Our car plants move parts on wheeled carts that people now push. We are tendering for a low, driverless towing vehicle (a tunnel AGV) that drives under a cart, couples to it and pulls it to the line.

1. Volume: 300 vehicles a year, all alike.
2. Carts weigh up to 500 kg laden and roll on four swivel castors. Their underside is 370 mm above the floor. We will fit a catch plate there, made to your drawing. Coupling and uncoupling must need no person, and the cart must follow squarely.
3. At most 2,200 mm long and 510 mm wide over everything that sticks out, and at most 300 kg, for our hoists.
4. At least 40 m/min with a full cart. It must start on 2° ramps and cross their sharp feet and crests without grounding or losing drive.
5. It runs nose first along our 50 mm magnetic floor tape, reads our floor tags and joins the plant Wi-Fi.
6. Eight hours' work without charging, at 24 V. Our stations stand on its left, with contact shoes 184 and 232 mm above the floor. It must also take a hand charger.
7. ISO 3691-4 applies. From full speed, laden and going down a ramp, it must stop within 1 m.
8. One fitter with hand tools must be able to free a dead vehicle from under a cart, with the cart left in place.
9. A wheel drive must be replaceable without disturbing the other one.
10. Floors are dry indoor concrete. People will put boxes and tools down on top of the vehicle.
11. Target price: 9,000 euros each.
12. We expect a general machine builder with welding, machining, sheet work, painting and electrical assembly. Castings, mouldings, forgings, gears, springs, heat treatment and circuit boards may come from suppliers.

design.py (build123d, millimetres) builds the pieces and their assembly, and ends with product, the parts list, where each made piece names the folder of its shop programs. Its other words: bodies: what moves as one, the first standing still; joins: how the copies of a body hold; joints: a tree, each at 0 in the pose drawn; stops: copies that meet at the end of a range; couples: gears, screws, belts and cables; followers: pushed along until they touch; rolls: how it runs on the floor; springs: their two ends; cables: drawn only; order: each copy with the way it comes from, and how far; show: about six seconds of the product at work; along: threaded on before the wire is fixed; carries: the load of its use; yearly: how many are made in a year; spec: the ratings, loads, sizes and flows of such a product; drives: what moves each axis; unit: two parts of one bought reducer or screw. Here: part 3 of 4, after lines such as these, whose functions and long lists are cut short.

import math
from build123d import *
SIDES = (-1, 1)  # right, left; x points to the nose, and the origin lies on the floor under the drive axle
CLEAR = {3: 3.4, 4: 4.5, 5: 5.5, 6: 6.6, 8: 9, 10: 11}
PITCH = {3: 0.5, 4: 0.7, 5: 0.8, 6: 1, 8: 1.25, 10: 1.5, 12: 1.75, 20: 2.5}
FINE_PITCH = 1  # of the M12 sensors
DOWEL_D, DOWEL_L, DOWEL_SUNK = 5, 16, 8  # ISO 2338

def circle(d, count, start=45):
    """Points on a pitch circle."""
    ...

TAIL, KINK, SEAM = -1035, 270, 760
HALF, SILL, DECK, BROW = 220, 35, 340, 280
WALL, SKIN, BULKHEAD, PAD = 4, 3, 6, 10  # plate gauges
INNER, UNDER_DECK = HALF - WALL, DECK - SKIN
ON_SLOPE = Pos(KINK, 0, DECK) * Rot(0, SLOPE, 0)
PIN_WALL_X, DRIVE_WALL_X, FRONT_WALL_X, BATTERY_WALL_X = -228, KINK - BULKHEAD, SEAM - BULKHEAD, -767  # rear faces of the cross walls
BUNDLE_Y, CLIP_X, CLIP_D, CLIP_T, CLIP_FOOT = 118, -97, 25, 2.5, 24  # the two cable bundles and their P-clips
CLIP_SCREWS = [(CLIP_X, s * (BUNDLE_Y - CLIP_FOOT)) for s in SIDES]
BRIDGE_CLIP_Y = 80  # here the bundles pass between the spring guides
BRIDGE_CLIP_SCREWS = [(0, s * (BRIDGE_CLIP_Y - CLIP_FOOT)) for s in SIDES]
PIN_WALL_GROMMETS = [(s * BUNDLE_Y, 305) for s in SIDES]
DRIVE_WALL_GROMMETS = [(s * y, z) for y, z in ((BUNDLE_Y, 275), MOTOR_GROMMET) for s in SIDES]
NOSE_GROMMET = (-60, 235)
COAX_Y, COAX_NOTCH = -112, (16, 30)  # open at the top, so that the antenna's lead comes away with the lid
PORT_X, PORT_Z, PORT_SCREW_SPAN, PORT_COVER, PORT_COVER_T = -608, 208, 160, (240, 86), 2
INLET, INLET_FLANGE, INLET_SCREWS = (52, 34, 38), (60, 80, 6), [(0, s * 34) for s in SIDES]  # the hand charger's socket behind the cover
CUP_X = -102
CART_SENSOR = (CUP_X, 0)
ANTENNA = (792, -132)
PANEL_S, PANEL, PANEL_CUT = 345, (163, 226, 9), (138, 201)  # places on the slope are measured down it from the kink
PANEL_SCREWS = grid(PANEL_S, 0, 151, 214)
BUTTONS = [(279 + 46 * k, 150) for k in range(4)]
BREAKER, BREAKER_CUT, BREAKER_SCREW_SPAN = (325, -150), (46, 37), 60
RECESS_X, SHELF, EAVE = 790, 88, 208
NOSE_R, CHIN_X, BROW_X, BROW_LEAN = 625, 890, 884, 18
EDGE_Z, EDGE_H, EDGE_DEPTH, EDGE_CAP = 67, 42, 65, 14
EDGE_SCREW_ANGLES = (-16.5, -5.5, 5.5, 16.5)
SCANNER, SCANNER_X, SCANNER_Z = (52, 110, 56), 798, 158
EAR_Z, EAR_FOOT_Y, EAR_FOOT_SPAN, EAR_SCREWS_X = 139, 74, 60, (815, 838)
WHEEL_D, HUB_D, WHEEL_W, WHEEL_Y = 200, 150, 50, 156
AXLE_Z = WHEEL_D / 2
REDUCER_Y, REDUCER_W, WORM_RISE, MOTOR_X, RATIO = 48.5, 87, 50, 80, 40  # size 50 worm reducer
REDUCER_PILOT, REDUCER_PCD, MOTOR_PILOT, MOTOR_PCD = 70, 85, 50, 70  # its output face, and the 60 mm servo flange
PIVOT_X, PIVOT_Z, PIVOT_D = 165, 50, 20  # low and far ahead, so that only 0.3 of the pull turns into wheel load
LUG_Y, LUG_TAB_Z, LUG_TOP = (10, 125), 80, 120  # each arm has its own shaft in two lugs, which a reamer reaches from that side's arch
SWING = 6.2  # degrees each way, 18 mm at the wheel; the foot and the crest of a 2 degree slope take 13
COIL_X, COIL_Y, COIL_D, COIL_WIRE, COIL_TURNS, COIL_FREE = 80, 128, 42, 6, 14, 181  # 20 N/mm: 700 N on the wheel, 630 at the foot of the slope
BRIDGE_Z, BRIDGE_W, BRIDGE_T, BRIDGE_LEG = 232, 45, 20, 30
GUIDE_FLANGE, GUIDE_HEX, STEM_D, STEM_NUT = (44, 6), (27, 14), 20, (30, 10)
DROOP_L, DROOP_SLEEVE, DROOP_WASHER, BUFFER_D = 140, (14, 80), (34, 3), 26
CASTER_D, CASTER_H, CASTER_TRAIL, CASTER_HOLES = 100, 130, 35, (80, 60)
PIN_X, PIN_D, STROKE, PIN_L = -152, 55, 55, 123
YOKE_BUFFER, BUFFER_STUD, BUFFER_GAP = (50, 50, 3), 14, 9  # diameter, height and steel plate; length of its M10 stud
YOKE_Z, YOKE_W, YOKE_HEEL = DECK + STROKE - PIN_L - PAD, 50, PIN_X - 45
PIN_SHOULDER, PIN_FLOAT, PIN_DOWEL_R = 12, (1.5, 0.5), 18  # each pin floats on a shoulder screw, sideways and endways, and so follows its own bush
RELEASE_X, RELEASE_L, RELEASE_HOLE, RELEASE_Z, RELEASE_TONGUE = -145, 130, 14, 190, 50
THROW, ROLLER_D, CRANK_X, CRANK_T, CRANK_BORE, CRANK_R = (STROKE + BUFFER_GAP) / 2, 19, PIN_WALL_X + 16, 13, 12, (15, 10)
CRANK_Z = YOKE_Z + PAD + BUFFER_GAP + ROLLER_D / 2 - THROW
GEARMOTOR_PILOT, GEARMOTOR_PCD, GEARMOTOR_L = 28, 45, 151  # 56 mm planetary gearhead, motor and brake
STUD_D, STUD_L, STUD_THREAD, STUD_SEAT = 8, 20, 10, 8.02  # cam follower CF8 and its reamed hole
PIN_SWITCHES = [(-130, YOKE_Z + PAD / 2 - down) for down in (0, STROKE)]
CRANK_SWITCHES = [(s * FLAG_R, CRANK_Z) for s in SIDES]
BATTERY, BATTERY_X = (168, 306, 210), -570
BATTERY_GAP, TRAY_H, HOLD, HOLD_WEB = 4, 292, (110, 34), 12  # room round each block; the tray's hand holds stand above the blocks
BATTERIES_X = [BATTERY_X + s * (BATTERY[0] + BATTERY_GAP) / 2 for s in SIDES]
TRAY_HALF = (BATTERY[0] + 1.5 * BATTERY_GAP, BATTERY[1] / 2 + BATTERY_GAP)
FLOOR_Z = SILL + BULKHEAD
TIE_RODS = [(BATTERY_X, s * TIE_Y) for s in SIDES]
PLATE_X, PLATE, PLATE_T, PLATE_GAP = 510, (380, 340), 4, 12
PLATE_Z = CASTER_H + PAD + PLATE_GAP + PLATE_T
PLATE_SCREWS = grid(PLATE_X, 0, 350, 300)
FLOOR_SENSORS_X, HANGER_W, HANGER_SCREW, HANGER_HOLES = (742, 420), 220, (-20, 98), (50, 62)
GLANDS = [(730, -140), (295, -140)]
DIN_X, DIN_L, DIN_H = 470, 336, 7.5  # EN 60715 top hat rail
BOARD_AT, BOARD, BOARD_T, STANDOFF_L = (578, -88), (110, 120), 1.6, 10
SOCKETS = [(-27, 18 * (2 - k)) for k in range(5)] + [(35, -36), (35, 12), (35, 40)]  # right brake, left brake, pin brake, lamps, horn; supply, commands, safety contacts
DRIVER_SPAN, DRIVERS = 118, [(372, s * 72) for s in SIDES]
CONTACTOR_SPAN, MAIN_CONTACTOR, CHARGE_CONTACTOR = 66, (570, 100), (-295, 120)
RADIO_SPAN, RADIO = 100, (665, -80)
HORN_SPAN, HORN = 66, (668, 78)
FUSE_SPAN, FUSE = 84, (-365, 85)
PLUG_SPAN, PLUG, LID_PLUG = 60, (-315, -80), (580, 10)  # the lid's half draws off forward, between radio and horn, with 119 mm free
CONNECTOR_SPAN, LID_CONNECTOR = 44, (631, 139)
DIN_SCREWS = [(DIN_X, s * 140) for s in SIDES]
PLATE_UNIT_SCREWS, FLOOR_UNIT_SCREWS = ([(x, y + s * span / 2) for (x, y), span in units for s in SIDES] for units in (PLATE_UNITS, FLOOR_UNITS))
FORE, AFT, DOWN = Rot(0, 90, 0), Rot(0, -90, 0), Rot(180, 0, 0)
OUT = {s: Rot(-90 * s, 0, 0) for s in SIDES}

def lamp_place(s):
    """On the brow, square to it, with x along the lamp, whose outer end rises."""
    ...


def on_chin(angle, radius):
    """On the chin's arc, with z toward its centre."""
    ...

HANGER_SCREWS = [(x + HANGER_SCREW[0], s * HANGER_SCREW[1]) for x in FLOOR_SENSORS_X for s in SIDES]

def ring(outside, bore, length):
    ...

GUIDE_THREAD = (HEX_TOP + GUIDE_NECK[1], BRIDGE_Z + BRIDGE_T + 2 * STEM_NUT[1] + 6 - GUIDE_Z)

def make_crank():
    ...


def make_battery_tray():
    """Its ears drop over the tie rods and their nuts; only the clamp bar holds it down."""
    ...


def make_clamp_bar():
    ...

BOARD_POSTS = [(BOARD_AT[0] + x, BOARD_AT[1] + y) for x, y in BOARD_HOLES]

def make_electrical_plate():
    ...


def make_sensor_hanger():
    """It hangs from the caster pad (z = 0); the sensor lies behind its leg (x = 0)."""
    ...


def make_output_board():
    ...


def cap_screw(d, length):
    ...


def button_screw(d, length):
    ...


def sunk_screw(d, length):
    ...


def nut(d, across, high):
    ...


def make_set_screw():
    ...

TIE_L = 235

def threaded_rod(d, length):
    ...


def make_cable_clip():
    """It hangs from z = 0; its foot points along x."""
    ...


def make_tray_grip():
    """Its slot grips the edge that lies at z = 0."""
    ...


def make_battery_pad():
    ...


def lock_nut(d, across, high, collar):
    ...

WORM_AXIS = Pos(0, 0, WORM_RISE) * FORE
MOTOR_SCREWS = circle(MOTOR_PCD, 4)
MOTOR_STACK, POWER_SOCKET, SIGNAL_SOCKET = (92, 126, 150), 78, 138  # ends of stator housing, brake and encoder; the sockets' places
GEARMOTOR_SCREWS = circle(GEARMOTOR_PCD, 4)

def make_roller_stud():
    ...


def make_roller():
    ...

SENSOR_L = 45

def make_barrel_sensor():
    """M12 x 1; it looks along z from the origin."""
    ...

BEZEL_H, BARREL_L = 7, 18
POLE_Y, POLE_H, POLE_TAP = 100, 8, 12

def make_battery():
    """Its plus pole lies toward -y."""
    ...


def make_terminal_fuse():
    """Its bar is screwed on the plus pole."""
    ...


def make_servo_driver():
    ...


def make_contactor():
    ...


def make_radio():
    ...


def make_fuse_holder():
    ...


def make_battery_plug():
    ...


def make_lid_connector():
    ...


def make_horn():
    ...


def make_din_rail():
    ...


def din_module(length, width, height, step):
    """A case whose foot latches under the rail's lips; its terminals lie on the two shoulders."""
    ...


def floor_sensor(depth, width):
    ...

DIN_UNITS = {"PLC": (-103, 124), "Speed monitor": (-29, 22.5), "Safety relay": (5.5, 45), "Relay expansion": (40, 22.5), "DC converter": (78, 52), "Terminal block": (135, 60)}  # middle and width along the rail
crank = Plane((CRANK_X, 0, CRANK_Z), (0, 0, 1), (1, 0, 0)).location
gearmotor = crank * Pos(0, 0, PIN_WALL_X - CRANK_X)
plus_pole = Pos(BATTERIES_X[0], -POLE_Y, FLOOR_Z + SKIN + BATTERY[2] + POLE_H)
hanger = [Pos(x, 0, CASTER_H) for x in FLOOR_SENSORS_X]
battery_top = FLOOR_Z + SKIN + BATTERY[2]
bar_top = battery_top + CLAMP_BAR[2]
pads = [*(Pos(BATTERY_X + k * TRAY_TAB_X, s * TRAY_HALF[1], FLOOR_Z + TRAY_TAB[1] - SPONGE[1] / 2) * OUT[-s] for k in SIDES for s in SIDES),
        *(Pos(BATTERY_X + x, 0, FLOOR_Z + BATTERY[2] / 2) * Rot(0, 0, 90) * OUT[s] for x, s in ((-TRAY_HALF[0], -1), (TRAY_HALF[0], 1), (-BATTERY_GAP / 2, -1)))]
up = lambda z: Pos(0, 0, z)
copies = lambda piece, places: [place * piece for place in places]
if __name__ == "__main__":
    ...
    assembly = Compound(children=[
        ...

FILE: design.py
        *copies(sunk_screw(5, 16), [gearmotor * Pos(*p, BULKHEAD) for p in GEARMOTOR_SCREWS]),  # Gearmotor screw
        crank * make_crank(),  # Crank-1
        crank * Pos(-CRANK_BORE / 2 - 8, 0, CRANK_T / 2) * AFT * make_set_screw(),  # Crank set screw-1
        crank * Pos(THROW, 0, CRANK_T) * make_roller_stud(),  # Roller stud-1
        crank * Pos(THROW, 0, CRANK_T) * make_roller(),  # Roller-1
        crank * Pos(THROW, 0, 0) * DOWN * nut(8, 13, 6.8),  # Roller nut-1
        *copies(make_barrel_sensor(), [Pos(YOKE_HEEL - 2, *p) * FORE for p in PIN_SWITCHES]),  # Pin switch
        *copies(make_barrel_sensor(), [Pos(CRANK_X - 2, *p) * FORE for p in CRANK_SWITCHES]),  # Crank switch
        Pos(*CART_SENSOR, DECK) * make_barrel_sensor(),  # Cart sensor-1
        *copies(nut(12, 17, 4), [*(Pos(PIN_WALL_X, *p) * AFT for p in PIN_SWITCHES + CRANK_SWITCHES), Pos(*CART_SENSOR, UNDER_DECK - PAD) * DOWN]),  # Sensor nut
        *copies(make_cable_clip(), [*(Pos(CLIP_X, s * BUNDLE_Y, UNDER_DECK - PAD) * Rot(0, 0, -90 * s) for s in SIDES), *(Pos(COIL_X, s * BRIDGE_CLIP_Y, BRIDGE_Z + BRIDGE_T) * Rot(0, 0, -90 * s) * DOWN for s in SIDES)]),  # Cable clip
        *copies(cap_screw(5, 10), [*(Pos(*p, UNDER_DECK - PAD - CLIP_T) * DOWN for p in CLIP_SCREWS), *(Pos(COIL_X, y, BRIDGE_Z + BRIDGE_T + CLIP_T) for _, y in BRIDGE_CLIP_SCREWS)]),  # Clip screw

        Pos(BATTERY_X, 0, FLOOR_Z) * make_battery_tray(),  # Battery tray-1
        *copies(make_tray_grip(), [Pos(BATTERY_X + s * (TRAY_HALF[0] + SKIN / 2), 0, FLOOR_Z + TRAY_H - HOLD_WEB) for s in SIDES]),  # Tray grip
        *copies(make_battery(), [Pos(x, 0, FLOOR_Z + SKIN) * Rot(0, 0, turn) for x, turn in zip(BATTERIES_X, (0, 180))]),  # Battery
        *copies(make_battery_pad(), pads),  # Battery pad
        Pos(BATTERY_X, 0, battery_top) * make_clamp_bar(),  # Clamp bar-1
        *copies(threaded_rod(6, TIE_L), [Pos(*p, SILL + TIE_L) for p in TIE_RODS]),  # Tie rod
        *copies(nut(6, 10, 5.2), [Pos(*p, FLOOR_Z) for p in TIE_RODS]),  # Tie nut
        *copies(lock_nut(6, 10, 5.2, 1.8), [Pos(*p, bar_top) for p in TIE_RODS]),  # Clamp nut
        plus_pole * make_terminal_fuse(),  # Main fuse-1
        plus_pole * up(4) * cap_screw(6, 12),  # Pole screw-1
        Pos(*FUSE, FLOOR_Z) * make_fuse_holder(),  # Charge fuse-1
        Pos(*PLUG, FLOOR_Z) * make_battery_plug(),  # Battery plug-1
        Pos(*LID_PLUG, PLATE_Z) * make_battery_plug(),  # Lid plug-1
        Pos(*LID_CONNECTOR, PLATE_Z) * make_lid_connector(),  # Lid connector-1
        up(PLATE_Z - PLATE_T) * make_electrical_plate(),  # Electrical plate-1
        *copies(ring(14, CLEAR[6], PLATE_GAP), [Pos(*p, CASTER_H + PAD) for p in PLATE_SCREWS]),  # Plate spacer
        *copies(cap_screw(6, 25), [Pos(*p, PLATE_Z) for p in PLATE_SCREWS]),  # Plate screw
        *copies(make_servo_driver(), [Pos(*p, PLATE_Z) for p in DRIVERS]),  # Servo driver
        *copies(make_contactor(), [Pos(*MAIN_CONTACTOR, PLATE_Z), Pos(*CHARGE_CONTACTOR, FLOOR_Z)]),  # Contactor
        Pos(*RADIO, PLATE_Z) * make_radio(),  # Radio-1
        Pos(*HORN, PLATE_Z) * make_horn(),  # Horn-1
        *copies(cap_screw(4, 8), [*(Pos(*p, PLATE_Z + 2) for p in PLATE_UNIT_SCREWS), *(Pos(*p, FLOOR_Z + 2) for p in FLOOR_UNIT_SCREWS)]),  # Unit screw
        Pos(DIN_X, 0, PLATE_Z) * make_din_rail(),  # Top hat rail-1
        *copies(button_screw(4, 6), [Pos(*p, PLATE_Z + 1) for p in DIN_SCREWS]),  # Rail screw
        Pos(DIN_X, DIN_UNITS["PLC"][0], PLATE_Z) * din_module(90, DIN_UNITS["PLC"][1], 68, 16),  # PLC-1
        Pos(DIN_X, DIN_UNITS["Safety relay"][0], PLATE_Z) * din_module(98, DIN_UNITS["Safety relay"][1], 95, 25),  # Safety relay-1
        Pos(DIN_X, DIN_UNITS["Speed monitor"][0], PLATE_Z) * din_module(98, DIN_UNITS["Speed monitor"][1], 95, 25),  # Speed monitor-1
        Pos(DIN_X, DIN_UNITS["Relay expansion"][0], PLATE_Z) * din_module(98, DIN_UNITS["Relay expansion"][1], 95, 25),  # Relay expansion-1
        Pos(DIN_X, DIN_UNITS["DC converter"][0], PLATE_Z) * din_module(90, DIN_UNITS["DC converter"][1], 60, 22),  # DC converter-1
        Pos(DIN_X, DIN_UNITS["Terminal block"][0], PLATE_Z) * din_module(64, DIN_UNITS["Terminal block"][1], 52, 8),  # Terminal block-1
        *copies(ring(4.2, 3, STANDOFF_L), [Pos(*p, PLATE_Z - PLATE_T) for p in BOARD_POSTS]),  # Board standoff
        Pos(*BOARD_AT, PLATE_Z - PLATE_T + STANDOFF_L) * make_output_board(),  # Output board-1
        *copies(cap_screw(3, 8), [Pos(*p, PLATE_Z - PLATE_T + STANDOFF_L + BOARD_T) for p in BOARD_POSTS]),  # Board screw
        *copies(make_sensor_hanger(), hanger),  # Sensor hanger
        *copies(cap_screw(6, 12), [Pos(*p, CASTER_H - SKIN) * DOWN for p in HANGER_SCREWS]),  # Hanger screw
        hanger[0] * floor_sensor(20, 170),  # Tape sensor-1
        hanger[1] * floor_sensor(70, 124),  # Tag reader-1
        *copies(cap_screw(4, 10), [Pos(x + SKIN, s * HANGER_HOLES[0], HANGER_HOLES[1]) * FORE for x in FLOOR_SENSORS_X for s in SIDES]),  # Sensor screw
    ])


def made(material, finish, **more):
    return {"material": material, "finish": finish, **more}


def bought(name, finish, grams=None, **more):
    return {"bought": name, "finish": finish, **({"grams": grams} if grams else {}), **more}


def thread(d, at, depth, male=False, pitch=None):
    """A thread down from the place at."""
    return {"male": male, "d": d, "pitch": pitch or PITCH[d], "from": list(at.position), "to": list((at * Pos(0, 0, -depth)).position)}


def each(name, *numbers):
    return [f"{name}-{n}" for n in numbers]


def first(name, count):
    return each(name, *range(1, count + 1))


def share(name, side, count=1):
    """The copies of one side's drive: side 0 is the right, 1 the left."""
    return each(name, *range(side * count + 1, (side + 1) * count + 1))


def put(names, way=None, travel=60, **more):
    step = {"put": [names] if isinstance(names, str) else names, **more}
    return {**step, "from": list(way), "travel": travel} if way else step


def group(name, *steps):
    return {"group": name, "steps": list(steps)}


def cable(d, finish, *stops):
    """Stops are points on the frame, or (body, point); the cable passes each in a mean direction of the legs that meet there, the shorter one counting more."""
    stops = [(s[0], Vector(s[1])) if isinstance(s, tuple) and isinstance(s[0], str) else ("frame", Vector(s)) for s in stops]
    legs = [(b[1] - a[1]) for a, b in zip(stops, stops[1:])]
    ways = [legs[0], *(a.normalized() / a.length + b.normalized() / b.length for a, b in zip(legs, legs[1:])), legs[-1]]
    return {"d": d, "finish": finish, "through": [[body, [round(v, 1) for v in p], [round(v, 3) for v in way.normalized()]] for (body, p), way in zip(stops, ways)]}


def through(x, grommet, dy, dz, way=1):
    """Two stops that lead a cable square through a bulkhead's grommet, beside the others in it."""
    return [(x + BULKHEAD / 2 + k * way * 14, grommet[0] + dy, grommet[1] + dz) for k in SIDES]

def drive_bay(side, dy, dz, way=1):
    """Over the yoke and the spring bridge and through their clips, from the battery bay to the front bay or back."""
    rear, eye = PIN_WALL_GROMMETS[side], CLIP_T + CLIP_D / 2
    stops = [*through(PIN_WALL_X, rear, dy, dz), *((CLIP_X + 10 * k, rear[0] + dy, UNDER_DECK - PAD - eye + dz) for k in SIDES), *over_bridge(side, dy, dz)]
    return stops[::way]


def over_bridge(side, dy, dz):
    z = BRIDGE_Z + BRIDGE_T + CLIP_T + CLIP_D / 2 + dz
    return [*((COIL_X + 12 * k, SIDES[side] * BRIDGE_CLIP_Y + dy, z) for k in SIDES), *through(DRIVE_WALL_X, DRIVE_WALL_GROMMETS[side], dy, dz)]


def under_lid(s, y, down):
    return (ON_SLOPE * Pos(s, y, -down)).position


def on_plate(place, dx, dy, z):
    return (place[0] + dx, place[1] + dy, PLATE_Z + z)


def on_floor(place, dx, dy, z):
    return (place[0] + dx, place[1] + dy, FLOOR_Z + z)


def on_rail(unit, dx, dy, z):
    return (DIN_X + dx, DIN_UNITS[unit][0] + dy, PLATE_Z + z)


def hop(a, b, rise=30):
    """A short lead that arches from one terminal on top of a unit to another."""
    top, way = max(a[2], b[2]) + rise, Vector(b[0] - a[0], b[1] - a[1])
    lean = way.normalized() * min(0.1 * way.length, 0.2 * rise)
    shoulder = lambda p, s: (p[0] + s * lean.X, p[1] + s * lean.Y, p[2] + 0.6 * (top - p[2]))
    return [a, shoulder(a, 1), ((a[0] + b[0]) / 2, (a[1] + b[1]) / 2, top), shoulder(b, -1), b]


def down_to(p, rise=25, lean=0):
    """The last two stops of a lead that ends on top of a unit; lean, along x, eases its bend."""
    return [(p[0] + lean, p[1], p[2] + rise), p]


def up_from(p, rise=25, lean=0):
    return down_to(p, rise, lean)[::-1]


def up_gland(k):
    return [(*GLANDS[k], CASTER_H + dz) for dz in (-36, -24, PAD + 2, PAD + 14)]


S235, C45, YELLOW, BLACK, ZINC = "mild steel S235", "steel C45", "#f0b424 paint", "black plastic", "zinc steel"
UP, BELOW, FRONT, REAR = (0, 0, 1), (0, 0, -1), (1, 0, 0), (-1, 0, 0)
OFF_SLOPE = Plane(ON_SLOPE).z_dir
NAMES = ("right", "left")
MOTOR = "brushless servo motor 60 mm 24 V 400 W 3000 rpm with 24 V 7 W brake and 2500 line encoder"
REDUCER = "worm gear reducer size 50, 40:1, hollow shaft 25"
GEARMOTOR = "brushless DC gear motor 56 mm, planetary, 24 V 30 W 20 rpm 8 Nm, with built-in driver limited to 3 A and spring-applied 24 V 5 W brake"
CASTER = "swivel plate castor 100 x 32 polyurethane 150 kg"
BUFFER_NAME = "rubber bump stop 50 x 50, 55 Shore A, with M10 x 14 stud"
LAMP_NAME = "LED marker lamp 24 V 2 W blue, {} hand"
SCANNER_NAME = "safety-rated infrared obstacle sensor 24 V 3 W, 60 ms, two safe outputs, protective field to 1.1 m, warning field to 3 m, three field sets"
EDGE_NAME = "pressure-sensitive safety edge 42 x 65 x 440, two channels"
PANEL_NAME = "touch display 7 inch 24 V 5 W"
BREAKER_NAME = "DC circuit breaker switch 63 A"
PLUG_NAME = "battery connector pair 2 poles 120 A"
SWITCH_NAME = "inductive proximity sensor M12 24 V PNP 4 mm"
CHARGER_NAME = "charging connector with 2 sliding contacts 60 A"
BUTTON_NAMES = {"Reset button": "illuminated push button switch 22 mm 24 V orange", "Start button": "push button switch 22 mm green", "Selector": "selector switch 22 mm", "Stop button": "emergency stop button switch 22 mm, 40 mm mushroom"}
BUTTON_CAPS = {"Reset button": ("Reset cap", "#e8641c plastic"), "Start button": ("Start cap", "#5f9a78 plastic"), "Selector": ("Selector knob", BLACK), "Stop button": ("Stop mushroom", "#c0282e plastic")}
BODY_PLATES = ["Side wall", "Tail wall", "Deck", "Rear rail", "Middle rail", "Slope rail", "Battery wall", "Drive bulkhead", "Front bulkhead", "Rear caster pad", "Front caster pad", "Pivot lug", "Lid lug",
               "Port cover", "Nose cheek", "Nose channel", "Nose top", "Nose back", "Brow", "Chin", "Scanner ear", "Rear lid", "Lid tongue", "Front lid", "Lid dish"]
SCREWS = {"Cover screw": "ISO7380 M6x12", "Charging screw": "ISO7380 M6x16", "Nose screw": "ISO4762 M6x12", "Lamp screw": "ISO7380 M3x12", "Edge screw": "ISO4762 M5x10", "Scanner screw": "ISO7380 M4x10", "Ear screw": "ISO7380 M3x8",
          "Lid screw": "ISO10642 M8x16", "Handle screw": "ISO4762 M5x12", "Antenna nut": "ISO4035 M6", "Panel screw": "ISO4762 M4x8", "Breaker screw": "ISO7380 M3x8", "End screw": "ISO10642 M8x20", "Housing screw": "ISO4762 M8x35",
          "Motor screw": "ISO4762 M5x16", "Preload nut": f"ISO4035 M{STEM_D}", "Droop screw": f"ISO4017 M10x{DROOP_L}", "Caster screw": "ISO4762 M8x16", "Guide screw": "ISO4762 M8x55", "Rod screw": "ISO4762 M6x16", "Ledge screw": "ISO4762 M6x12",
          "Gearmotor screw": "ISO10642 M5x16", "Roller nut": "ISO4032 M8", "Clip screw": "ISO4762 M5x10", "Port nut": "CLINCH M6", "Clamp nut": "ISO7040 M6", "Crank set screw": "ISO4026 M5x8", "Tie rod": f"ROD M6x{TIE_L}", "Tie nut": "ISO4032 M6", "Plate screw": "ISO4762 M6x25", "Unit screw": "ISO4762 M4x8", "Rail screw": "ISO7380 M4x6",
          "Board standoff": f"STANDOFF M3x{STANDOFF_L}", "Board screw": "ISO4762 M3x8", "Hanger screw": "ISO4762 M6x12", "Sensor screw": "ISO4762 M4x10", "Gland": "GLAND M12", "Bearing outer ring": "BEARING 6205", "Bearing inner ring": "BEARING 6205",
          "Thin nut": "ISO4035 M10", "Release rod": f"ROD M10x{RELEASE_L}", "Release nut": "DIN466 M10", "Stop nut": "ISO7040 M10",
          "Socket screw": "ISO10642 M4x10", "Pole screw": "ISO4762 M6x12", **dict.fromkeys(("Nose dowel", "Pin dowel", "Guide dowel"), f"ISO2338 {DOWEL_D}x{DOWEL_L}")}
BRIGHT_SCREWS = ("Cover screw", "Lid screw", "End screw")
BARREL_THREAD = [thread(12, Location(), SENSOR_L - 5, True, FINE_PITCH)]
FLOOR_SENSOR_THREADS = [thread(4, Pos(0, s * HANGER_HOLES[0], HANGER_HOLES[1] - CASTER_H) * FORE, 9) for s in SIDES]

PIECES = {
    **{name: made(S235, YELLOW) for name in BODY_PLATES},
    "Battery floor": made(S235, YELLOW, threads=[thread(6, Pos(*p, BULKHEAD), BULKHEAD) for p in TIE_RODS]),
    "Pin bulkhead": made(S235, YELLOW, threads=[thread(12, Pos(*p, BULKHEAD), BULKHEAD, False, FINE_PITCH) for p in PIN_SWITCHES + CRANK_SWITCHES]),
    "Pin pad": made(S235, YELLOW, threads=[thread(12, Pos(*CART_SENSOR, PAD), PAD, False, FINE_PITCH)]),
    "Spring bridge": made(S235, YELLOW, threads=[thread(STEM_D, Pos(0, s * COIL_Y, BRIDGE_T), BRIDGE_T) for s in SIDES]),
    **{name: made("rubber EPDM", "#2b2826 rubber") for name in ("Rear strip", "Right strip", "Left strip")},
    **{name: made("stainless steel 304", "polished stainless steel") for name in ("Lid cup", "Handle", "Handle ferrule")},
    **{name: made(S235, "black paint") for name in ("Swing arm", "Pivot boss", "Spring seat", "Battery tray")},
    "Yoke": made(S235, ZINC, threads=[thread(10, Pos(RELEASE_X - PIN_X, 0, PAD), PAD)]),
    **{name: made(S235, ZINC) for name in ("Yoke sleeve", "Spring ledge", "Clamp bar")},
    **{name: made(C45, "blackened steel") for name in ("Pivot shaft", "Bearing housing", "Wheel shaft", "Crank", "Spring rod")},
    **{name: made(S235, "blackened steel") for name in ("Inner spacer", "Outer spacer")},
    "End washer": made(C45, ZINC),
    "Spring guide": made(C45, ZINC, threads=[thread(STEM_D, Pos(0, 0, GUIDE_THREAD[1]), GUIDE_THREAD[1] - GUIDE_THREAD[0], True)]),
    "Wheel hub": made(C45, "#5c5652 paint"),
    "Tread": made("rubber PU", "#d9822b rubber"),  # polyurethane of 92 Shore A, cured on the hub
    "Wheel spring": made("spring steel", "blackened steel"),
    "Lift spring": made("spring steel", "blackened steel"),
    "Tow pin": made(C45, "chrome"),
    "Pin guide": made("aluminium 6061-T6", "aluminium"),
    "Sensor hanger": made("aluminium 5052-H32", "aluminium"),
    "Electrical plate": made("galvanised steel DX51D", ZINC),
    "Output board": made("FR4", "green"),
    **{name: {"bought": size} for name, size in SCREWS.items()},
    **{name: bought(SCREWS[name], ZINC) for name in BRIGHT_SCREWS},
    "Grommet": bought("open cable grommet for a 32 mm hole in 6 mm plate", "black rubber", material="rubber EPDM"),
    "Scanner grommet": bought("open cable grommet for a 16 mm hole in 3 mm plate", "black rubber", material="rubber EPDM"),
    "Cable clip": bought("rubber-lined P-clip 25 x 12", "black rubber", 14),
    "Charging plate": bought(CHARGER_NAME, BLACK, 330),
    "Charging bar": bought(CHARGER_NAME, "copper", 135, material="copper"),
    "Charging socket": bought("panel socket for a hand charger, 2 poles 50 A and a pilot contact that the plug opens, touch-proof", "red plastic", 90, threads=[thread(4, Pos(*p), INLET_FLANGE[2]) for p in INLET_SCREWS]),
    "Right lamp": bought(LAMP_NAME.format("right"), "chrome", 45),
    "Left lamp": bought(LAMP_NAME.format("left"), "chrome", 45),
    "Right lens": bought(LAMP_NAME.format("right"), "#58c8ff plastic", 20),
    "Left lens": bought(LAMP_NAME.format("left"), "#58c8ff plastic", 20),
    "Safety edge": bought(EDGE_NAME, "#1e1d24 rubber", 560, material="rubber EPDM"),
    "Safety edge rail": bought(EDGE_NAME, "aluminium", 260, threads=[thread(5, on_chin(a, NOSE_R), 9) for a in EDGE_SCREW_ANGLES]),
    "Scanner": bought(SCANNER_NAME, "#3a3634 plastic", 330, threads=[thread(4, Pos(x - SCANNER_X, s * SCANNER[1] / 2, EAR_Z - SCANNER_Z) * OUT[s], 9) for s in SIDES for x in EAR_SCREWS_X]),
    "Scanner window": bought(SCANNER_NAME, "#0e0c14 plastic", 40),
    "Antenna": bought("folding whip antenna 2.4 GHz with panel socket", BLACK, 25, threads=[thread(6, Location(), 12, True)]),
    "Touch panel": bought(PANEL_NAME, "#9a9ea3 plastic", 800, threads=[thread(4, Pos(x - PANEL_S, y) * DOWN, 6.5) for x, y in PANEL_SCREWS]),
    "Touch screen": bought(PANEL_NAME, "#6f8599 plastic", 40),
    **{name: bought(unit, BLACK, 20, threads=[thread(22, Location(), BARREL_L, True, 1)]) for name, unit in BUTTON_NAMES.items()},
    **{cap: bought(BUTTON_NAMES[name], finish, 8) for name, (cap, finish) in BUTTON_CAPS.items()},
    "Contact block": bought("contact block for 22 mm buttons with ring nut, 2 contacts 24 V 3 A", "grey plastic", 30, threads=[thread(22, Location(), BARREL_L, False, 1)]),
    "Main breaker": bought(BREAKER_NAME, "white plastic", 220, threads=[thread(3, Pos(s * BREAKER_SCREW_SPAN / 2, 0, -SKIN), 8) for s in SIDES]),
    "Breaker lever": bought(BREAKER_NAME, BLACK, 3),
    "Pivot bush": bought("flanged sintered bronze bush 20 x 25 x 20", "bronze", material="sintered bronze"),
    "Bore circlip": bought("circlip DIN 472 52 x 2", "blackened steel", material="spring steel", flexible=True),
    "Shaft circlip": bought("circlip DIN 471 25 x 1.2", "blackened steel", material="spring steel", flexible=True),
    "Reducer key": bought("parallel key DIN 6885 A 8 x 7 x 50", "steel", material=C45),
    "Hub key": bought("parallel key DIN 6885 A 8 x 7 x 28", "steel", material=C45),
    "Reducer case": bought(REDUCER, "#a9adb3 paint", 2100, threads=[*(thread(8, Pos(0, s * REDUCER_W / 2, 0) * OUT[s] * Pos(*p), 16) for s in SIDES for p in circle(REDUCER_PCD, 4)), *(thread(5, WORM_AXIS * Pos(*p, MOTOR_X), 12) for p in MOTOR_SCREWS)]),
    "Reducer output": bought(REDUCER, "bronze", 1000),
    "Reducer worm": bought(REDUCER, "steel", 400),
    "Motor stator": bought(MOTOR, "black paint", 1000),
    "Motor rotor": bought(MOTOR, "steel", 400),
    "Motor brake": bought(MOTOR, "dark grey paint", 450),
    "Motor encoder": bought(MOTOR, BLACK, 100),
    "Buffer": bought("hollow rubber buffer 26 x 13.5 x 51", "black rubber", material="rubber NR"),
    "Droop sleeve": bought("spacer sleeve 14 x 10.5 x 80", ZINC, material=C45),
    "Droop washer": bought("large washer DIN 440 11 x 34 x 3", ZINC, material=S235),
    "Pin screw": bought(f"shoulder screw ISO 7379 12 x {PIN_SHOULDER} M10", "blackened steel", material="alloy steel 42CrMo4", threads=[thread(10, Pos(0, 0, -PIN_SHOULDER), 16, True)]),
    "Caster plate": bought(CASTER, ZINC, 500),
    "Caster fork": bought(CASTER, ZINC, 480),
    "Caster wheel": bought(CASTER, "#3a3430 plastic", 520),
    "Pin bush": bought("wrapped PTFE-lined plain bush 55 x 60 x 40", "bronze", 140),
    "Sleeve bush": bought("wrapped PTFE-lined plain bush 14 x 16 x 20", "bronze", 7),
    "Rod washer": bought("hardened spacer washer 10.2 x 23 x 4", "blackened steel", material=C45),
    "Foot washer": bought("large washer ISO 7093 M6", ZINC, material=S235),
    "Yoke buffer": bought(BUFFER_NAME, "black rubber", material="rubber NR"),
    "Buffer stud": bought(BUFFER_NAME, ZINC, material=S235, threads=[thread(10, Pos(0, 0, BUFFER_STUD), BUFFER_STUD, True)]),
    "Pin gearmotor": bought(GEARMOTOR, "dark grey paint", 1500, threads=[thread(5, Pos(*p), 11) for p in GEARMOTOR_SCREWS]),
    "Gearmotor shaft": bought(GEARMOTOR, "steel", 80),
    "Roller stud": bought("needle cam follower bearing CF8 19 x 11", "steel", 16, threads=[thread(STUD_D, Pos(0, 0, STUD_THREAD - STUD_L), STUD_THREAD, True)]),
    "Roller": bought("needle cam follower bearing CF8 19 x 11", "steel", 15),
    **{name: bought(SWITCH_NAME, "nickel", 30, threads=BARREL_THREAD) for name in ("Pin switch", "Crank switch")},
    "Cart sensor": bought("retro-reflective photoelectric sensor M12 24 V PNP", "nickel", 30, threads=BARREL_THREAD),
    "Sensor nut": bought("sensor lock nut M12 x 1", "nickel", 4, threads=[thread(12, Pos(0, 0, 4), 4, False, FINE_PITCH)]),
    "Battery": bought("sealed lead-acid battery 12 V 100 Ah, 306 x 168 x 210", "#34363a plastic", 30000, threads=[thread(6, Pos(0, s * POLE_Y, BATTERY[2] + POLE_H), POLE_TAP) for s in SIDES]),
    "Tray grip": bought("self-gripping edge protector clip for 3 mm sheet, 84 long", "black rubber", material="rubber EPDM"),
    "Battery pad": bought("self-adhesive EPDM sponge pad 70 x 24 x 6", "black rubber", material="foam"),
    "Main fuse": bought("battery terminal fuse 80 A in its holder, ignition protected", BLACK, 70),
    "Charge fuse": bought("bolt-down fuse 40 A in its holder, ignition protected", BLACK, 90),
    **{name: bought(PLUG_NAME, "red plastic", 190) for name in ("Battery plug", "Lid plug")},
    "Lid connector": bought("keyed connector pair 24 poles 5 A with cable clamps", "grey plastic", 70),
    "Plate spacer": bought("spacer sleeve 14 x 6.6 x 12", ZINC, material=S235),
    "Servo driver": bought("servo driver 24 V, 25 A continuous, 60 A peak, CAN, with precharge and two-channel safe torque off", "dark grey paint", 450),
    "Contactor": bought("hermetically sealed DC contactor 100 A with mirror contact and terminal covers, coil 24 V 7 W", BLACK, 400),
    "Radio": bought("Wi-Fi client 24 V 3 W", "#35507a paint", 180),
    "Horn": bought("warning horn 24 V 2 W", BLACK, 80),
    "Top hat rail": bought(f"top hat rail EN 60715 35 x 7.5 x {DIN_L}", ZINC, material="galvanised steel DX51D"),
    "PLC": bought("PLC 24 V 8 W, 24 inputs, 16 relay outputs, CAN and Ethernet", "#4b5560 plastic", 450),
    "Safety relay": bought("configurable two-channel safety relay 24 V 3 W, 20 safe inputs, four force-guided 6 A outputs, four signal outputs", "yellow plastic", 330),
    "Speed monitor": bought("safe speed and direction module for the safety relay, 24 V 3 W, two incremental encoders", "yellow plastic", 120),
    "Relay expansion": bought("output module for the safety relay, 24 V 3 W, four force-guided 6 A outputs, switched singly", "yellow plastic", 170),
    "DC converter": bought("isolated DC converter 24 V to 24 V 60 W, fused", "light grey plastic", 220),
    "Terminal block": bought("distribution terminal block 80 A with branch fuses", "grey plastic", 200),
    "Tape sensor": bought("magnetic guide sensor 16 points 24 V 2 W, CAN", BLACK, 250, threads=FLOOR_SENSOR_THREADS),
    "Tag reader": bought("RFID floor tag reader 24 V 2 W, CAN", "#35507a plastic", 300, threads=FLOOR_SENSOR_THREADS),
}
PIECES = {name: {**piece, "folder": name.lower().replace(" ", "_")} if "bought" not in piece else piece for name, piece in PIECES.items()}

CROSS_PLATES = each("Tail wall", 1) + [f"{name}-1" for name in ("Rear caster pad", "Battery wall", "Battery floor", "Pin bulkhead", "Pin pad", "Spring bridge", "Drive bulkhead", "Front caster pad", "Front bulkhead")]
RAILS = {"Rear rail": ("Tail wall-1", "Pin bulkhead-1"), "Middle rail": ("Pin pad-1", "Drive bulkhead-1"), "Slope rail": ("Drive bulkhead-1", "Front bulkhead-1")}  # and what their ends meet
# The inner plates are tabbed into a rear and a front frame; these lie flush with the side walls' sill, tail and front edge, so no tab shows outside.
# The pin pad is tapped flat; it meets the side walls in short welds behind and ahead of the pin guides, clear of its threads.
# Welds are MIG fillets. Outside seams and the nose back's lie in chamfers and are ground flush; the chamfers are left off
WELDS = [*([plate, wall] for plate in CROSS_PLATES + ["Deck-1"] for wall in first("Side wall", 2)),
         *([f"{name}-{n}", other] for name, ends in RAILS.items() for n in (1, 2) for other in (f"Side wall-{n}", "Deck-1", *ends)),
         ["Rear caster pad-1", "Tail wall-1"], ["Rear caster pad-1", "Battery wall-1"], ["Battery floor-1", "Battery wall-1"], ["Battery floor-1", "Pin bulkhead-1"], ["Front caster pad-1", "Drive bulkhead-1"], ["Front caster pad-1", "Front bulkhead-1"],
         ["Deck-1", "Tail wall-1"], ["Deck-1", "Pin pad-1"], ["Deck-1", "Pin bulkhead-1"], ["Lid lug-1", "Tail wall-1"], *([lug, "Drive bulkhead-1"] for lug in first("Pivot lug", 4)),
         *([f"{name}-1", cheek] for name in ("Nose back", "Nose channel", "Nose top", "Brow", "Chin") for cheek in first("Nose cheek", 2)),
         ["Lid lug-2", "Nose back-1"], ["Brow-1", "Nose channel-1"], ["Brow-1", "Nose top-1"], ["Chin-1", "Nose channel-1"], ["Lid tongue-1", "Rear lid-1"],
         ["Pin pad-1", "Pin bulkhead-1"], ["Spring bridge-1", "Drive bulkhead-1"], ["Lid dish-1", "Rear lid-1"], *([sleeve, "Yoke-1"] for sleeve in first("Yoke sleeve", 2)),
         *([f"{name}-{n}", f"Swing arm-{n}"] for name in ("Pivot boss", "Spring seat") for n in (1, 2))]
PRESSED = [*([f"Pivot bush-{n}", f"Pivot boss-{(n + 1) // 2}"] for n in range(1, 5)), *([f"Bearing inner ring-{n}", f"Wheel shaft-{(n + 1) // 2}"] for n in range(1, 5)),
           *([f"Bearing outer ring-{n}", f"Bearing housing-{(n + 1) // 2}"] for n in range(1, 5)), *([f"Pin bush-{n}", f"Pin guide-{n}"] for n in (1, 2)), *([f"Buffer-{n}", f"Droop sleeve-{n}"] for n in (1, 2)),
           *([f"Sleeve bush-{n}", f"Yoke sleeve-{(n + 1) // 2}"] for n in range(1, 5)), *([f"Guide dowel-{n}", f"Pin guide-{(n + 1) // 2}"] for n in range(1, 5)),
           *([f"Pin dowel-{n}", f"Tow pin-{n}"] for n in (1, 2)), *([dowel, "Nose back-1"] for dowel in first("Nose dowel", 2)),
           *([f"Port nut-{n}", f"Side wall-{(n + 1) // 2}"] for n in range(1, 5)), *([post, "Electrical plate-1"] for post in first("Board standoff", 6))]
GROMMET_WALLS = ["Pin bulkhead-1"] * 2 + ["Drive bulkhead-1"] * 4 + ["Front bulkhead-1"]
SNAPPED = [*([f"{name}-1", "Top hat rail-1"] for name in DIN_UNITS), *map(list, zip(first("Grommet", 7), GROMMET_WALLS)), ["Scanner grommet-1", "Nose channel-1"]]
# The screws of the drives, casters, tow pins and pin crank are set with thread locker; only the wheels' are listed
GLUED = [*([f"End screw-{n}", f"Wheel shaft-{n}"] for n in (1, 2)), *([pad, "Battery tray-1"] for pad in first("Battery pad", 6)), ["Battery pad-7", "Battery-1"],
         ["Rear strip-1", "Rear lid-1"], ["Rear strip-2", "Rear lid-1"], ["Right strip-1", "Front lid-1"], ["Left strip-1", "Front lid-1"], *([f"{side} lens-1", f"{side} lamp-1"] for side in ("Right", "Left"))]


def drive_bodies(k):
    arm = {"Swing arm": 1, "Pivot boss": 1, "Spring seat": 1, "Pivot bush": 2, "Bearing housing": 1, "Housing screw": 4, "Bearing outer ring": 2, "Outer spacer": 1, "Bore circlip": 1, "Reducer case": 1,
           "Motor stator": 1, "Motor brake": 1, "Motor encoder": 1, "Motor screw": 4}
    wheel = {"Wheel shaft": 1, "Bearing inner ring": 2, "Inner spacer": 1, "Shaft circlip": 1, "Reducer key": 1, "Hub key": 1, "Wheel hub": 1, "Tread": 1, "End washer": 1, "End screw": 1, "Reducer output": 1}
    rotor = {"Motor rotor": 1, "Reducer worm": 1}
    return {f"{NAMES[k]} {body}": [c for name, count in pieces.items() for c in share(name, k, count)] for body, pieces in (("arm", arm), ("wheel", wheel), ("rotor", rotor))}


def drive_joints(k):
    """The suspension droops only where the floor dips; on a level floor it stands at 0."""
    side, s = NAMES[k], SIDES[k]
    return [{"name": f"{side} suspension", "type": "hinge", "on": "frame", "moves": f"{side} arm", "at": [PIVOT_X, s * sum(LUG_Y) / 2, PIVOT_Z], "axis": [0, 1, 0], "range": [-SWING, SWING]},
            {"name": f"{side} wheel", "type": "hinge", "on": f"{side} arm", "moves": f"{side} wheel", "at": [0, s * (WHEEL_Y + WHEEL_W / 2), AXLE_Z], "axis": [0, 1, 0]},
            {"name": f"{side} rotor", "type": "hinge", "on": f"{side} arm", "moves": f"{side} rotor", "at": [MOTOR_X, s * REDUCER_Y, AXLE_Z + WORM_RISE], "axis": [1, 0, 0]}]


def drive_steps(k):
    """One drive, built on the bench and raised into the body on a lift table with its spring free. With the guide 11 mm up, the droop screw draws the spring shut and the bores into line,
    and the pivot shaft slides in without load; then the guide is screwed down to its nuts."""
    side, out, back = NAMES[k], (0, SIDES[k], 0), (0, -SIDES[k], 0)
    one = lambda *names: [c for name in names for c in share(name, k)]
    inner, outer = ([f"Bearing {race} ring-{2 * k + n}" for race in ("inner", "outer")] for n in (1, 2))
    return [group(f"{side} spindle", put(one("Wheel shaft")), put(outer, back, 160), put(one("Inner spacer"), back, 150), put(one("Outer spacer"), back, 150), put(inner, back, 120),
                  put(one("Shaft circlip"), back, 100), put(one("Bearing housing"), out, 120), put(one("Bore circlip"), back, 100), put(one("Reducer key", "Hub key"), FRONT, 20)),
            group(f"{side} drive", put(one("Swing arm")), put(one("Pivot boss"), back, 130), put(one("Spring seat"), out), put(f"Pivot bush-{2 * k + 1}", back, 30), put(f"Pivot bush-{2 * k + 2}", out, 30),
                  put(f"@{side} spindle", out, 120), put(one("Reducer case", "Reducer output", "Reducer worm"), back, 110), put(share("Housing screw", k, 4), out, 100),
                  put(one("Motor stator", "Motor rotor", "Motor brake", "Motor encoder"), FRONT, 120), put(share("Motor screw", k, 4), FRONT, 180),
                  group(f"{side} buffer", put(one("Droop sleeve")), put(one("Buffer"), UP)), put(f"@{side} buffer", UP), put(one("Wheel spring"), UP, 90)),
            put(f"@{side} drive", BELOW, 260), put(one("Droop washer"), BELOW, 50), put(one("Droop screw"), BELOW, 190),
            put(one("Pivot shaft"), out, 230), put(f"End washer-{3 + k}", path=[[0, 0, 6], [0, 20 * SIDES[k], 0], [0, 0, -110]]), put(f"End screw-{3 + k}", out, 110)]


def drive_cables(k):
    """Power, brake and encoder leads rise from their plugs in free bows, which take up the arm's whole swing."""
    arm, y, driver, grommet = f"{NAMES[k]} arm", SIDES[k] * REDUCER_Y, DRIVERS[k], DRIVE_WALL_GROMMETS[2 + k]
    power, signal = (MOTOR_X + POWER_SOCKET, y, AXLE_Z + WORM_RISE + 42), (MOTOR_X + SIGNAL_SOCKET, y, AXLE_Z + WORM_RISE + 40)
    bow = lambda dy, dz: [*((arm, p) for p in up_from((power[0], y + dy, power[2]), 30)), (211, y + dy, 309 + dz)]
    return [cable(9, "orange rubber", *bow(-5, 0), *through(DRIVE_WALL_X, grommet, -6, 3), (322, (y + driver[1]) / 2 - 9, 276), *down_to(on_plate(driver, -26, -13, 46), 22, -3)),
            cable(4, "black rubber", *bow(6, 3), *through(DRIVE_WALL_X, grommet, 5, 6), (335, y + 10, 274), (400, y, 262), (500, -40 - 15 * k, 262), *down_to(board_socket(k), 40)),
            cable(6, "green rubber", *((arm, p) for p in up_from(signal, 20)), (230, y, 280), *through(DRIVE_WALL_X, grommet, 3, -6), (318, y + 8, 258), *down_to(on_plate(driver, -26, 13, 46), 18, -5)),
            cable(5, "green rubber", *hop(on_plate(driver, -26, 20, 46), MONITOR(-41, 6 * SIDES[k]), 28))]


BOARD_TOP = STANDOFF_L - PLATE_T + BOARD_T + 10


def board_socket(k):
    return on_plate(BOARD_AT, *SOCKETS[k], BOARD_TOP)


def service_loop(y0, y1, z):
    """A U under the front lid: back along y0 and forward along y1, so that the lid lifts with its leads on."""
    return [(440, y0, z - 16), (360, y0, z), (325, (y0 + y1) / 2, z), (360, y1, z)]


def nose_run(dy, dz):
    """Back from the nose through the front bulkhead."""
    return through(FRONT_WALL_X, NOSE_GROMMET, dy, dz, -1)


POLES = {(k, s): (x, s * POLE_Y, FLOOR_Z + SKIN + BATTERY[2] + POLE_H) for k, x in zip(SIDES, BATTERIES_X) for s in SIDES}
RED, DARK, GREY, SAFE = "red rubber", "black rubber", "grey rubber", "yellow rubber"
PLC_IN, PLC_OUT = (lambda dy: on_rail("PLC", -37, dy, 52)), (lambda dy: on_rail("PLC", 37, dy, 52))
TERMINAL = lambda dx, dy: on_rail("Terminal block", dx, dy, 52)
RELAY, MONITOR, EXPANSION = (lambda dx, dy, unit=unit: on_rail(unit, dx, dy, 70) for unit in ("Safety relay", "Speed monitor", "Relay expansion"))
PLUS, MINUS = 1, -1  # the battery plug's poles, on the same side in both of its halves
BREAKER_POLE = lambda ds: [under_lid(BREAKER[0] + ds - back, BREAKER[1], SKIN + down) for back, down in ((0, 52), (6, 76))]
BLOCK = lambda k: [under_lid(*BUTTONS[k], down) for down in (SKIN + 42, SKIN + 54)]
PLUG_POLE = lambda half, pole: on_floor(PLUG, 40 * half, 10 * pole, 27)
LID_POLE = lambda half, pole: on_plate(LID_PLUG, 40 * half, 10 * pole, 27)
CONNECTOR = lambda dx, dy: on_plate(LID_CONNECTOR, dx, dy, 36)
MAIN_IN, MAIN_OUT = (on_plate(MAIN_CONTACTOR, dx, 0, 74) for dx in (14, -14))
FUSE_OUT, INLET_OUT = Vector(POLES[-1, -1]) + (45, 0, 20), Vector(PORT_X + INLET[0] / 2, 28 - INNER, PORT_Z)
GEARMOTOR_OUT = Vector(PIN_WALL_X - GEARMOTOR_L + 12, -25, CRANK_Z)
SENSOR_TAIL = lambda face, p: [(face - SENSOR_L - back, *p) for back in (0, 14)]

# Battery rail: two 12 V 100 Ah blocks in series, 24 V, 55 A rated and 120 A peak; 80 A fuse on the plus pole, 120 A plug, 63 A breaker, main contactor, 10 mm2 leads.
# Charging, 25 A through a 40 A fuse to the battery plug: from the contact plate, which is dead until the PLC closes its contactor, or from the hand charger's socket, which needs no PLC.
#   A quarter of an hour at the contacts in each hour puts back three quarters of what the shift takes; the eight hours without them are the reserve.
# Logic rail: DC converter, 24 V 2.5 A, fused, for the PLC, the safety relay and its two modules, touch panel, radio and all sensors.
# Auxiliary rail: 24 V 1.1 A from the terminal block to the output board; each of its five outputs has its own resettable fuse.
# Wheel motors: one servo driver each, 25 A rated and 60 A peak, orange cable; encoders: green cable to the same driver, and from a tap in its plug to the speed monitor; drivers to the PLC by CAN.
# Pin gearmotor: 3 A at most, from a 5 A fuse of the terminal block through the relay expansion to its built-in driver, which the PLC starts and brakes.
# Wheel brakes (0.3 A each), pin brake (0.2 A), lamps and horn: the five outputs of the output board, which the PLC commands by relay contacts from the board's own 24 V.
# Pin switches, crank switches, cart sensor, warning field, and the second contacts of reset, start and selector: PLC inputs. Tape sensor and tag reader: the PLC's CAN, four cores each.
# Stop circuit, yellow cables, with no part of it in the PLC. Its eight force-guided contacts:
#   safety relay, 1 and 2 in series: the supply of all three brakes; 3 and 4: the two channels of the drivers' safe torque off;
#   relay expansion, 5 and 6 in series: the pin gearmotor's supply; 7 and 8 in series: the main contactor's coil, whose mirror contact is read back.
#   Stop button and safety edge, each on two channels, open all eight at once, and need the reset button.
#   The protective field, overspeed and the charging socket's pilot contact open 1 to 6 at once: nothing moves while the hand charger is plugged in.
#   The vehicle restarts by itself two seconds after the field is clear; after overspeed or hand charging it needs the reset button.
# Obstacle sensor: the safety relay chooses the field by the speed monitor's two encoders. Fields count from the sensor's window, 93 mm behind the bumper's tip.
#   Up to 0.8 m/s the field is 1.1 m long and the stop takes 0.66 m; up to 0.3 m/s it is 0.5 m, and the stop 0.13 m. From 2 m, the warning field has the PLC slow and halt the train by its motors.
#   Under carts and at the charger the field is narrowed to the body, which the relay allows only up to 0.2 m/s; from that the train stops on the level within the safety edge's 47 mm.
# Recovery with power: with the selector at hand and the start button held, the relay lets the vehicle lower its pins and back off at 0.1 m/s, even with the edge pressed.
#   Without power, through the wheel arches: the release nut winds the pins down, and the spring guides lift the wheels.
# The front lid comes off after three plugs are pulled: lid plug (breaker), lid connector (panel, buttons) and antenna; their loops let it rise far enough to reach them.
# Thin cables have two cores or more. Ring lugs and the plugs on the leads are left off
CABLES = [
    cable(8, DARK, *hop(POLES[-1, 1], POLES[1, 1], 36)),
    cable(8, RED, FUSE_OUT, FUSE_OUT + (24, -2, 2), (-500, -126, 296), (-400, -126, 282), (-370, -106, 210), (-360, -76, 160), *down_to(PLUG_POLE(-1, PLUS), 50)),
    cable(8, DARK, *up_from(POLES[1, -1], 24, 8), (-436, -104, 308), (-376, -104, 290), (-346, -102, 205), *down_to(PLUG_POLE(-1, MINUS), 50)),
    cable(8, RED, *up_from(PLUG_POLE(1, PLUS), 50), (-318, 30, 170), (-322, 100, 255), *drive_bay(1, -6, 4), (400, 92, 272), (495, 52, 262), *down_to(LID_POLE(-1, 1), 40)),
    cable(8, DARK, *up_from(PLUG_POLE(1, MINUS), 60), (-290, 20, 175), (-305, 115, 255), *drive_bay(1, 6, 4), (400, 124, 268), *down_to(TERMINAL(-8, 22), 30)),
    cable(8, RED, *BREAKER_POLE(-22), (548, -124, 208), (520, -112, 246), (480, -132, 266), *service_loop(-156, -40, 286), (470, -20, 276), (570, 24, 246), *down_to(LID_POLE(1, 1), 24, -6)),
    cable(8, RED, *BREAKER_POLE(22), (558, -142, 198), (500, -146, 235), *service_loop(-146, -56, 298), (470, -36, 280), (570, 4, 246), *down_to(LID_POLE(1, -1), 24, -6)),
    cable(8, RED, *hop(LID_POLE(-1, -1), MAIN_IN, 32)),
    cable(6, RED, *hop(MAIN_IN, TERMINAL(8, 20), 36)),
    *(cable(7, RED, *up_from(MAIN_OUT, 18, -5), (505, 70 + 16 * k, 268), (410, DRIVERS[k][1] * 0.7, 268), *down_to(on_plate(DRIVERS[k], -26, 36, 46), 35)) for k in (0, 1)),
    *(cable(7, DARK, *hop(TERMINAL(-8, 10 * k), on_plate(DRIVERS[k], -26, 43, 46), 45)) for k in (0, 1)),
    cable(7, RED, (PORT_X + 30, HALF - 22, PORT_Z), (PORT_X + 42, HALF - 37, PORT_Z), (-520, 176, 208), (-380, 166, 195), *down_to(on_floor(CHARGE_CONTACTOR, 14, 0, 74), 30)),
    cable(7, DARK, (PORT_X - 30, HALF - 22, PORT_Z), (PORT_X - 22, HALF - 38, PORT_Z + 6), (-560, 180, 232), (-400, 160, 215), (-345, 20, 160), *down_to(PLUG_POLE(1, MINUS), 40)),
    cable(7, RED, *hop(on_floor(CHARGE_CONTACTOR, -14, 0, 74), on_floor(FUSE, 0, 22, 38), 26)),
    cable(7, RED, *hop(on_floor(FUSE, 0, -22, 38), PLUG_POLE(1, PLUS), 45)),
    cable(7, RED, INLET_OUT + (0, 0, 7), INLET_OUT + (40, 0, 7), (-420, -178, 205), (-366, -120, 170), (-366, 40, 150), *down_to(on_floor(FUSE, 0, 22, 38), 36)),
    cable(7, DARK, INLET_OUT - (0, 0, 7), INLET_OUT + (40, 0, -7), (-420, -182, 190), (-310, -140, 160), *down_to(PLUG_POLE(1, MINUS), 40)),
    cable(4, SAFE, INLET_OUT + (0, -12, 0), INLET_OUT + (40, -12, 0), (-420, -196, 200), (-296, -150, 178), (-262, -40, 172), (-266, 70, 190), (-284, 124, 258), *drive_bay(1, -3, -7), (400, 80, 292), *down_to(RELAY(-45, 4), 40)),
    cable(4, GREY, *up_from(on_floor(CHARGE_CONTACTOR, 0, 16, 62), 40), (-300, 135, 255), *drive_bay(1, 3, -7), (400, 30, 290), *down_to(PLC_OUT(50), 60)),
    *drive_cables(0), *drive_cables(1),
    *(cable(d, finish, GEARMOTOR_OUT + (dx, 0, 0), GEARMOTOR_OUT + (dx, -22, 3), (-340 + dx, -100, 296), *drive_bay(0, dy, dz), (400, -104, 276), *end)
      for d, finish, dx, dy, dz, end in ((5, SAFE, -6, 6, 4, down_to(EXPANSION(-41, -6), 40)), (3, DARK, 0, 1, 8, down_to(board_socket(2), 80, -8)), (3, GREY, 5, 8, -1.5, down_to(PLC_OUT(-4), 45)))),
    *(cable(4, GREY, *SENSOR_TAIL(YOKE_HEEL - 2, p), (-286 - 12 * k, p[0] + 4, p[1] + 20), (-272, -124, 309 - 6 * k), *drive_bay(0, -6, 5 - 6 * k), (380, -128, 262), *down_to(PLC_IN(-54 + 8 * k))) for k, p in enumerate(PIN_SWITCHES)),
    *(cable(4, GREY, *SENSOR_TAIL(CRANK_X - 2, p), (-296, 0.9 * p[0], 284), (-304, 0.6 * p[0] - 45, 304), (-284, -114, 304), *drive_bay(0, 0, 2 - 6 * k), (380, -122, 268), *down_to(PLC_IN(-22 + 8 * k), 35)) for k, p in enumerate(CRANK_SWITCHES)),
    cable(4, GREY, (*CART_SENSOR, DECK - SENSOR_L), (CUP_X + 6, 0, DECK - SENSOR_L - 16), (CUP_X + 50, -14, 268), *over_bridge(0, 5, -6), (380, -116, 255), *down_to(PLC_IN(-38))),
    cable(5, GREY, (FLOOR_SENSORS_X[0] - 10, -85, 60), (FLOOR_SENSORS_X[0] - 10, -112, 62), *up_gland(0), (680, -166, 200), (560, -170, 232), *down_to(PLC_OUT(-54), 24, 7)),
    cable(5, GREY, (FLOOR_SENSORS_X[1] - 70, -45, 60), (325, -60, 60), (300, -120, 68), *up_gland(1), (350, -150, 235), *down_to(PLC_IN(-30))),
    *(cable(3, DARK, lamp_place(s).position, (lamp_place(s) * Pos(0, 0, -20)).position, (805, NOSE_GROMMET[0] + 35 * s, 240), *nose_run(5 * s, 6), (640, -75 + 5 * s, 228), *down_to(board_socket(3), 35)) for s in SIDES),
    *(cable(4, finish, (SCANNER_X, dy, SCANNER_Z), (RECESS_X - 5, dy, SCANNER_Z), (773, dy - 8, 174), (782, dy - 38, 218), *nose_run(4 + dy, -4), (640, 3 * dy - 36, 236), *end)
      for finish, dy, end in ((SAFE, 2.3, down_to(RELAY(41, -12), 18)), (GREY, -2.3, down_to(PLC_OUT(20), 24)))),
    cable(4, SAFE, (CHIN_X, 0, EDGE_Z), (CHIN_X - 25, 0, EDGE_Z), (790, -70, 68), (776, -90, 100), (778, -80, 210), *nose_run(-5, -4), (640, -50, 230), *down_to(RELAY(41, -18), 18)),
    cable(5, GREY, under_lid(PANEL_S - 40, 0, 32), under_lid(PANEL_S - 48, 0, 48), (526, -4, 264), *service_loop(-10, 44, 302), (470, 50, 286), (580, 66, 252), *down_to(CONNECTOR(15, -8), 26, -5)),
    *(cable(4, SAFE, *BLOCK(k), (BUTTONS[k][0] + KINK - 30, 162, 238 - 5 * k), (500, 162 - 4 * k, 258), *service_loop(162 - 6 * k, 56 + 6 * k, 306), (470, 58 + 5 * k, 290), (580, 74 + 4 * k, 256),
            *down_to(CONNECTOR(7 + 5 * k, 2), 26, -5)) for k in range(4)),
    cable(7, GREY, *up_from(CONNECTOR(-15, -6), 30), (580, 60, 246), (535, -20, 262), *down_to(PLC_OUT(10), 30)),
    cable(6, SAFE, *up_from(CONNECTOR(-22, 6), 34), (570, 70, 258), *down_to(RELAY(41, 18), 20)),
    cable(3, DARK, (*ANTENNA, BROW - 12), (ANTENNA[0] - 4, ANTENNA[1] + 4, BROW - 22), *through(SEAM - BULKHEAD / 2, (COAX_Y, BROW - 24), 0, 0, -1), (722, -80, 246), (720, 70, 244), (722, 100, 218), (720, 70, 196), (716, -50, 204), *down_to(on_plate(RADIO, 0, -25, 34), 18, 6)),
    cable(4, GREY, *hop(TERMINAL(8, -10), on_rail("DC converter", 37, 10, 38))),
    cable(4, GREY, *hop(on_rail("DC converter", -37, 12, 38), RELAY(-41, 18), 24)),
    cable(4, GREY, *hop(on_rail("DC converter", -37, 0, 38), PLC_IN(44), 78)),
    cable(4, GREY, *hop(RELAY(-45, -12), PLC_IN(20), 22)),
    *(cable(3, SAFE, *hop(start, on_plate(MAIN_CONTACTOR, 10 * k, -16, 62), 20)) for k, start in enumerate((EXPANSION(45, 4), RELAY(45, 8)))),
    *(cable(3, SAFE, *hop(RELAY(36, 8 * s), unit(36, 4 * s), 16)) for s, unit in zip(SIDES, (MONITOR, EXPANSION))),
    *(cable(4, SAFE, *hop(RELAY(-45, 8 * k), on_plate(DRIVERS[k], -26, -33, 46), 24)) for k in (0, 1)),
    cable(5, SAFE, *hop(TERMINAL(-8, -20), EXPANSION(-41, 6), 42)),
    cable(5, SAFE, *hop(RELAY(45, -6), board_socket(7), 24)),
    cable(5, GREY, *up_from(TERMINAL(8, 0), 14), (540, 50, 226), (606, -60, 218), *down_to(board_socket(5))),
    cable(6, GREY, *hop(PLC_OUT(34), board_socket(6), 30)),
    cable(4, GREY, *hop(on_rail("DC converter", 37, -10, 38), on_plate(RADIO, 0, 0, 26), 55)),
    cable(5, "blue rubber", *hop(PLC_OUT(-20), on_plate(RADIO, 0, 20, 32), 20)),
    cable(3, DARK, *hop(board_socket(4), on_plate(HORN, -14, 0, 34), 24)),
    *(cable(5, "purple rubber", *hop(PLC_IN(-4 + 12 * k), on_plate(DRIVERS[k], -26, -43, 46), 28)) for k in (0, 1)),
]

ORDER = [
    *(group(f"{NAMES[k]} wall", put(share("Side wall", k)), put(share("Port nut", k, 2), (0, -SIDES[k], 0), 20)) for k in (0, 1)),
    group("rear frame", put("Battery wall-1"), put("Rear caster pad-1", REAR), put("Battery floor-1", FRONT), put("Pin bulkhead-1", FRONT), put("Pin pad-1", FRONT)),

    group("front frame", put("Drive bulkhead-1"), put(first("Pivot lug", 4), REAR), put("Spring bridge-1", REAR), put("Front caster pad-1", FRONT), put("Front bulkhead-1", FRONT)),
    put("@left wall"), *(put(part, (0, -1, 0), 460) for part in ("Tail wall-1", "@rear frame", "@front frame")),
    put("Lid lug-1", UP), put([f"{name}-2" for name in RAILS], UP), put("@right wall", (0, -1, 0)), put([f"{name}-1" for name in RAILS], UP), put("Deck-1", UP),
    put(first("Grommet", 2), REAR, 20), put(each("Grommet", 3, 4, 5, 6), FRONT, 20), put("Grommet-7", REAR, 20), put(first("Gland", 2), BELOW, 110),
    put("Charging socket-1", path=[[0, 60, 0], [0, 0, 200]]), put(first("Socket screw", 2), (0, -1, 0)),
    put("Port cover-1", (0, -1, 0)), put(first("Cover screw", 2), (0, -1, 0)), put(["Charging plate-1", *first("Charging bar", 2)], (0, 1, 0)), put(first("Charging screw", 2), (0, 1, 0)),
    *(step for n in (1, 2) for step in (group(f"guide {n}", put(f"Pin guide-{n}"), put(f"Pin bush-{n}", UP), put(share("Guide dowel", n - 1, 2), UP)), put(f"@guide {n}", BELOW, 320))),
    put(first("Guide screw", 8), BELOW, 320), put("Cart sensor-1", UP), put(first("Pin switch", 2) + first("Crank switch", 2), REAR), put(first("Sensor nut", 4), REAR), put("Sensor nut-5", BELOW, 320),
    put(first("Cable clip", 2), FRONT, 40), put(first("Clip screw", 2), BELOW, 320), put(each("Cable clip", 3, 4), UP, 100), put(each("Clip screw", 3, 4), UP, 100),
    put(["Pin gearmotor-1", "Gearmotor shaft-1"], REAR), put(first("Gearmotor screw", 4), FRONT, 30),
    group("crank", put("Crank-1"), put(["Roller stud-1", "Roller-1"], FRONT, 30), put("Roller nut-1", REAR, 20)), put("@crank", path=[[25, 0, 0], [0, 0, -300]]), put("Crank set screw-1", BELOW, 240),
    *(step for n in (1, 2) for step in (group(f"buffer {n}", put([f"Yoke buffer-{n}", f"Buffer stud-{n}"]), put(f"Thin nut-{n}", UP)), put(f"@buffer {n}", BELOW, 320))),
    group("yoke", put("Yoke-1"), put(first("Yoke sleeve", 2), BELOW), put(each("Sleeve bush", 1, 3), BELOW), put(each("Sleeve bush", 2, 4), UP), put("Release rod-1", BELOW), put("Thin nut-3", BELOW, 140)),
    group("pin lift", put("Spring ledge-1"), put(first("Rod washer", 2), UP), put(first("Spring rod", 2), UP), put(first("Foot washer", 2), BELOW), put(first("Rod screw", 2), BELOW), put(first("Lift spring", 2), UP, 250),
          put("@yoke", UP, 220), *(put(f"{name} nut-1", path=[[0, 0, -44], [60, 0, 0]]) for name in ("Release", "Stop"))),
    put("@pin lift", BELOW, 320), put(first("Ledge screw", 2), path=[[75, 0, 0], [0, 0, -160]]),
    *(step for n in (1, 2) for step in (group(f"pin {n}", put(f"Tow pin-{n}"), put(f"Pin dowel-{n}", BELOW)), put(f"@pin {n}", UP, 90))), put(first("Pin screw", 2), BELOW, 280),
    put(first("Spring guide", 2), BELOW, 250), put(first("Preload nut", 2), UP, 100), put(each("Preload nut", 3, 4), UP, 100),
    *drive_steps(0), *drive_steps(1),
    *(step for k in (0, 1) for step in (group(f"{NAMES[k]} wheel", put(share("Wheel hub", k)), put(share("Tread", k), (0, SIDES[k], 0))), put(f"@{NAMES[k]} wheel", (0, SIDES[k], 0), 80),
                                        put(share("End washer", k), (0, SIDES[k], 0)), put(share("End screw", k), (0, SIDES[k], 0)))),
    *(put([f"Caster {name}-{n}" for name in ("plate", "fork", "wheel")], BELOW, 120) for n in range(1, 5)), put(first("Caster screw", 16), BELOW, 130),
    *(step for k, name in enumerate(("Tape sensor", "Tag reader")) for step in (group(name, put(share("Sensor hanger", k)), put(f"{name}-1", REAR), put(share("Sensor screw", k, 2), FRONT)), put(f"@{name}", BELOW, 120))),
    put(first("Hanger screw", 4), BELOW, 130),
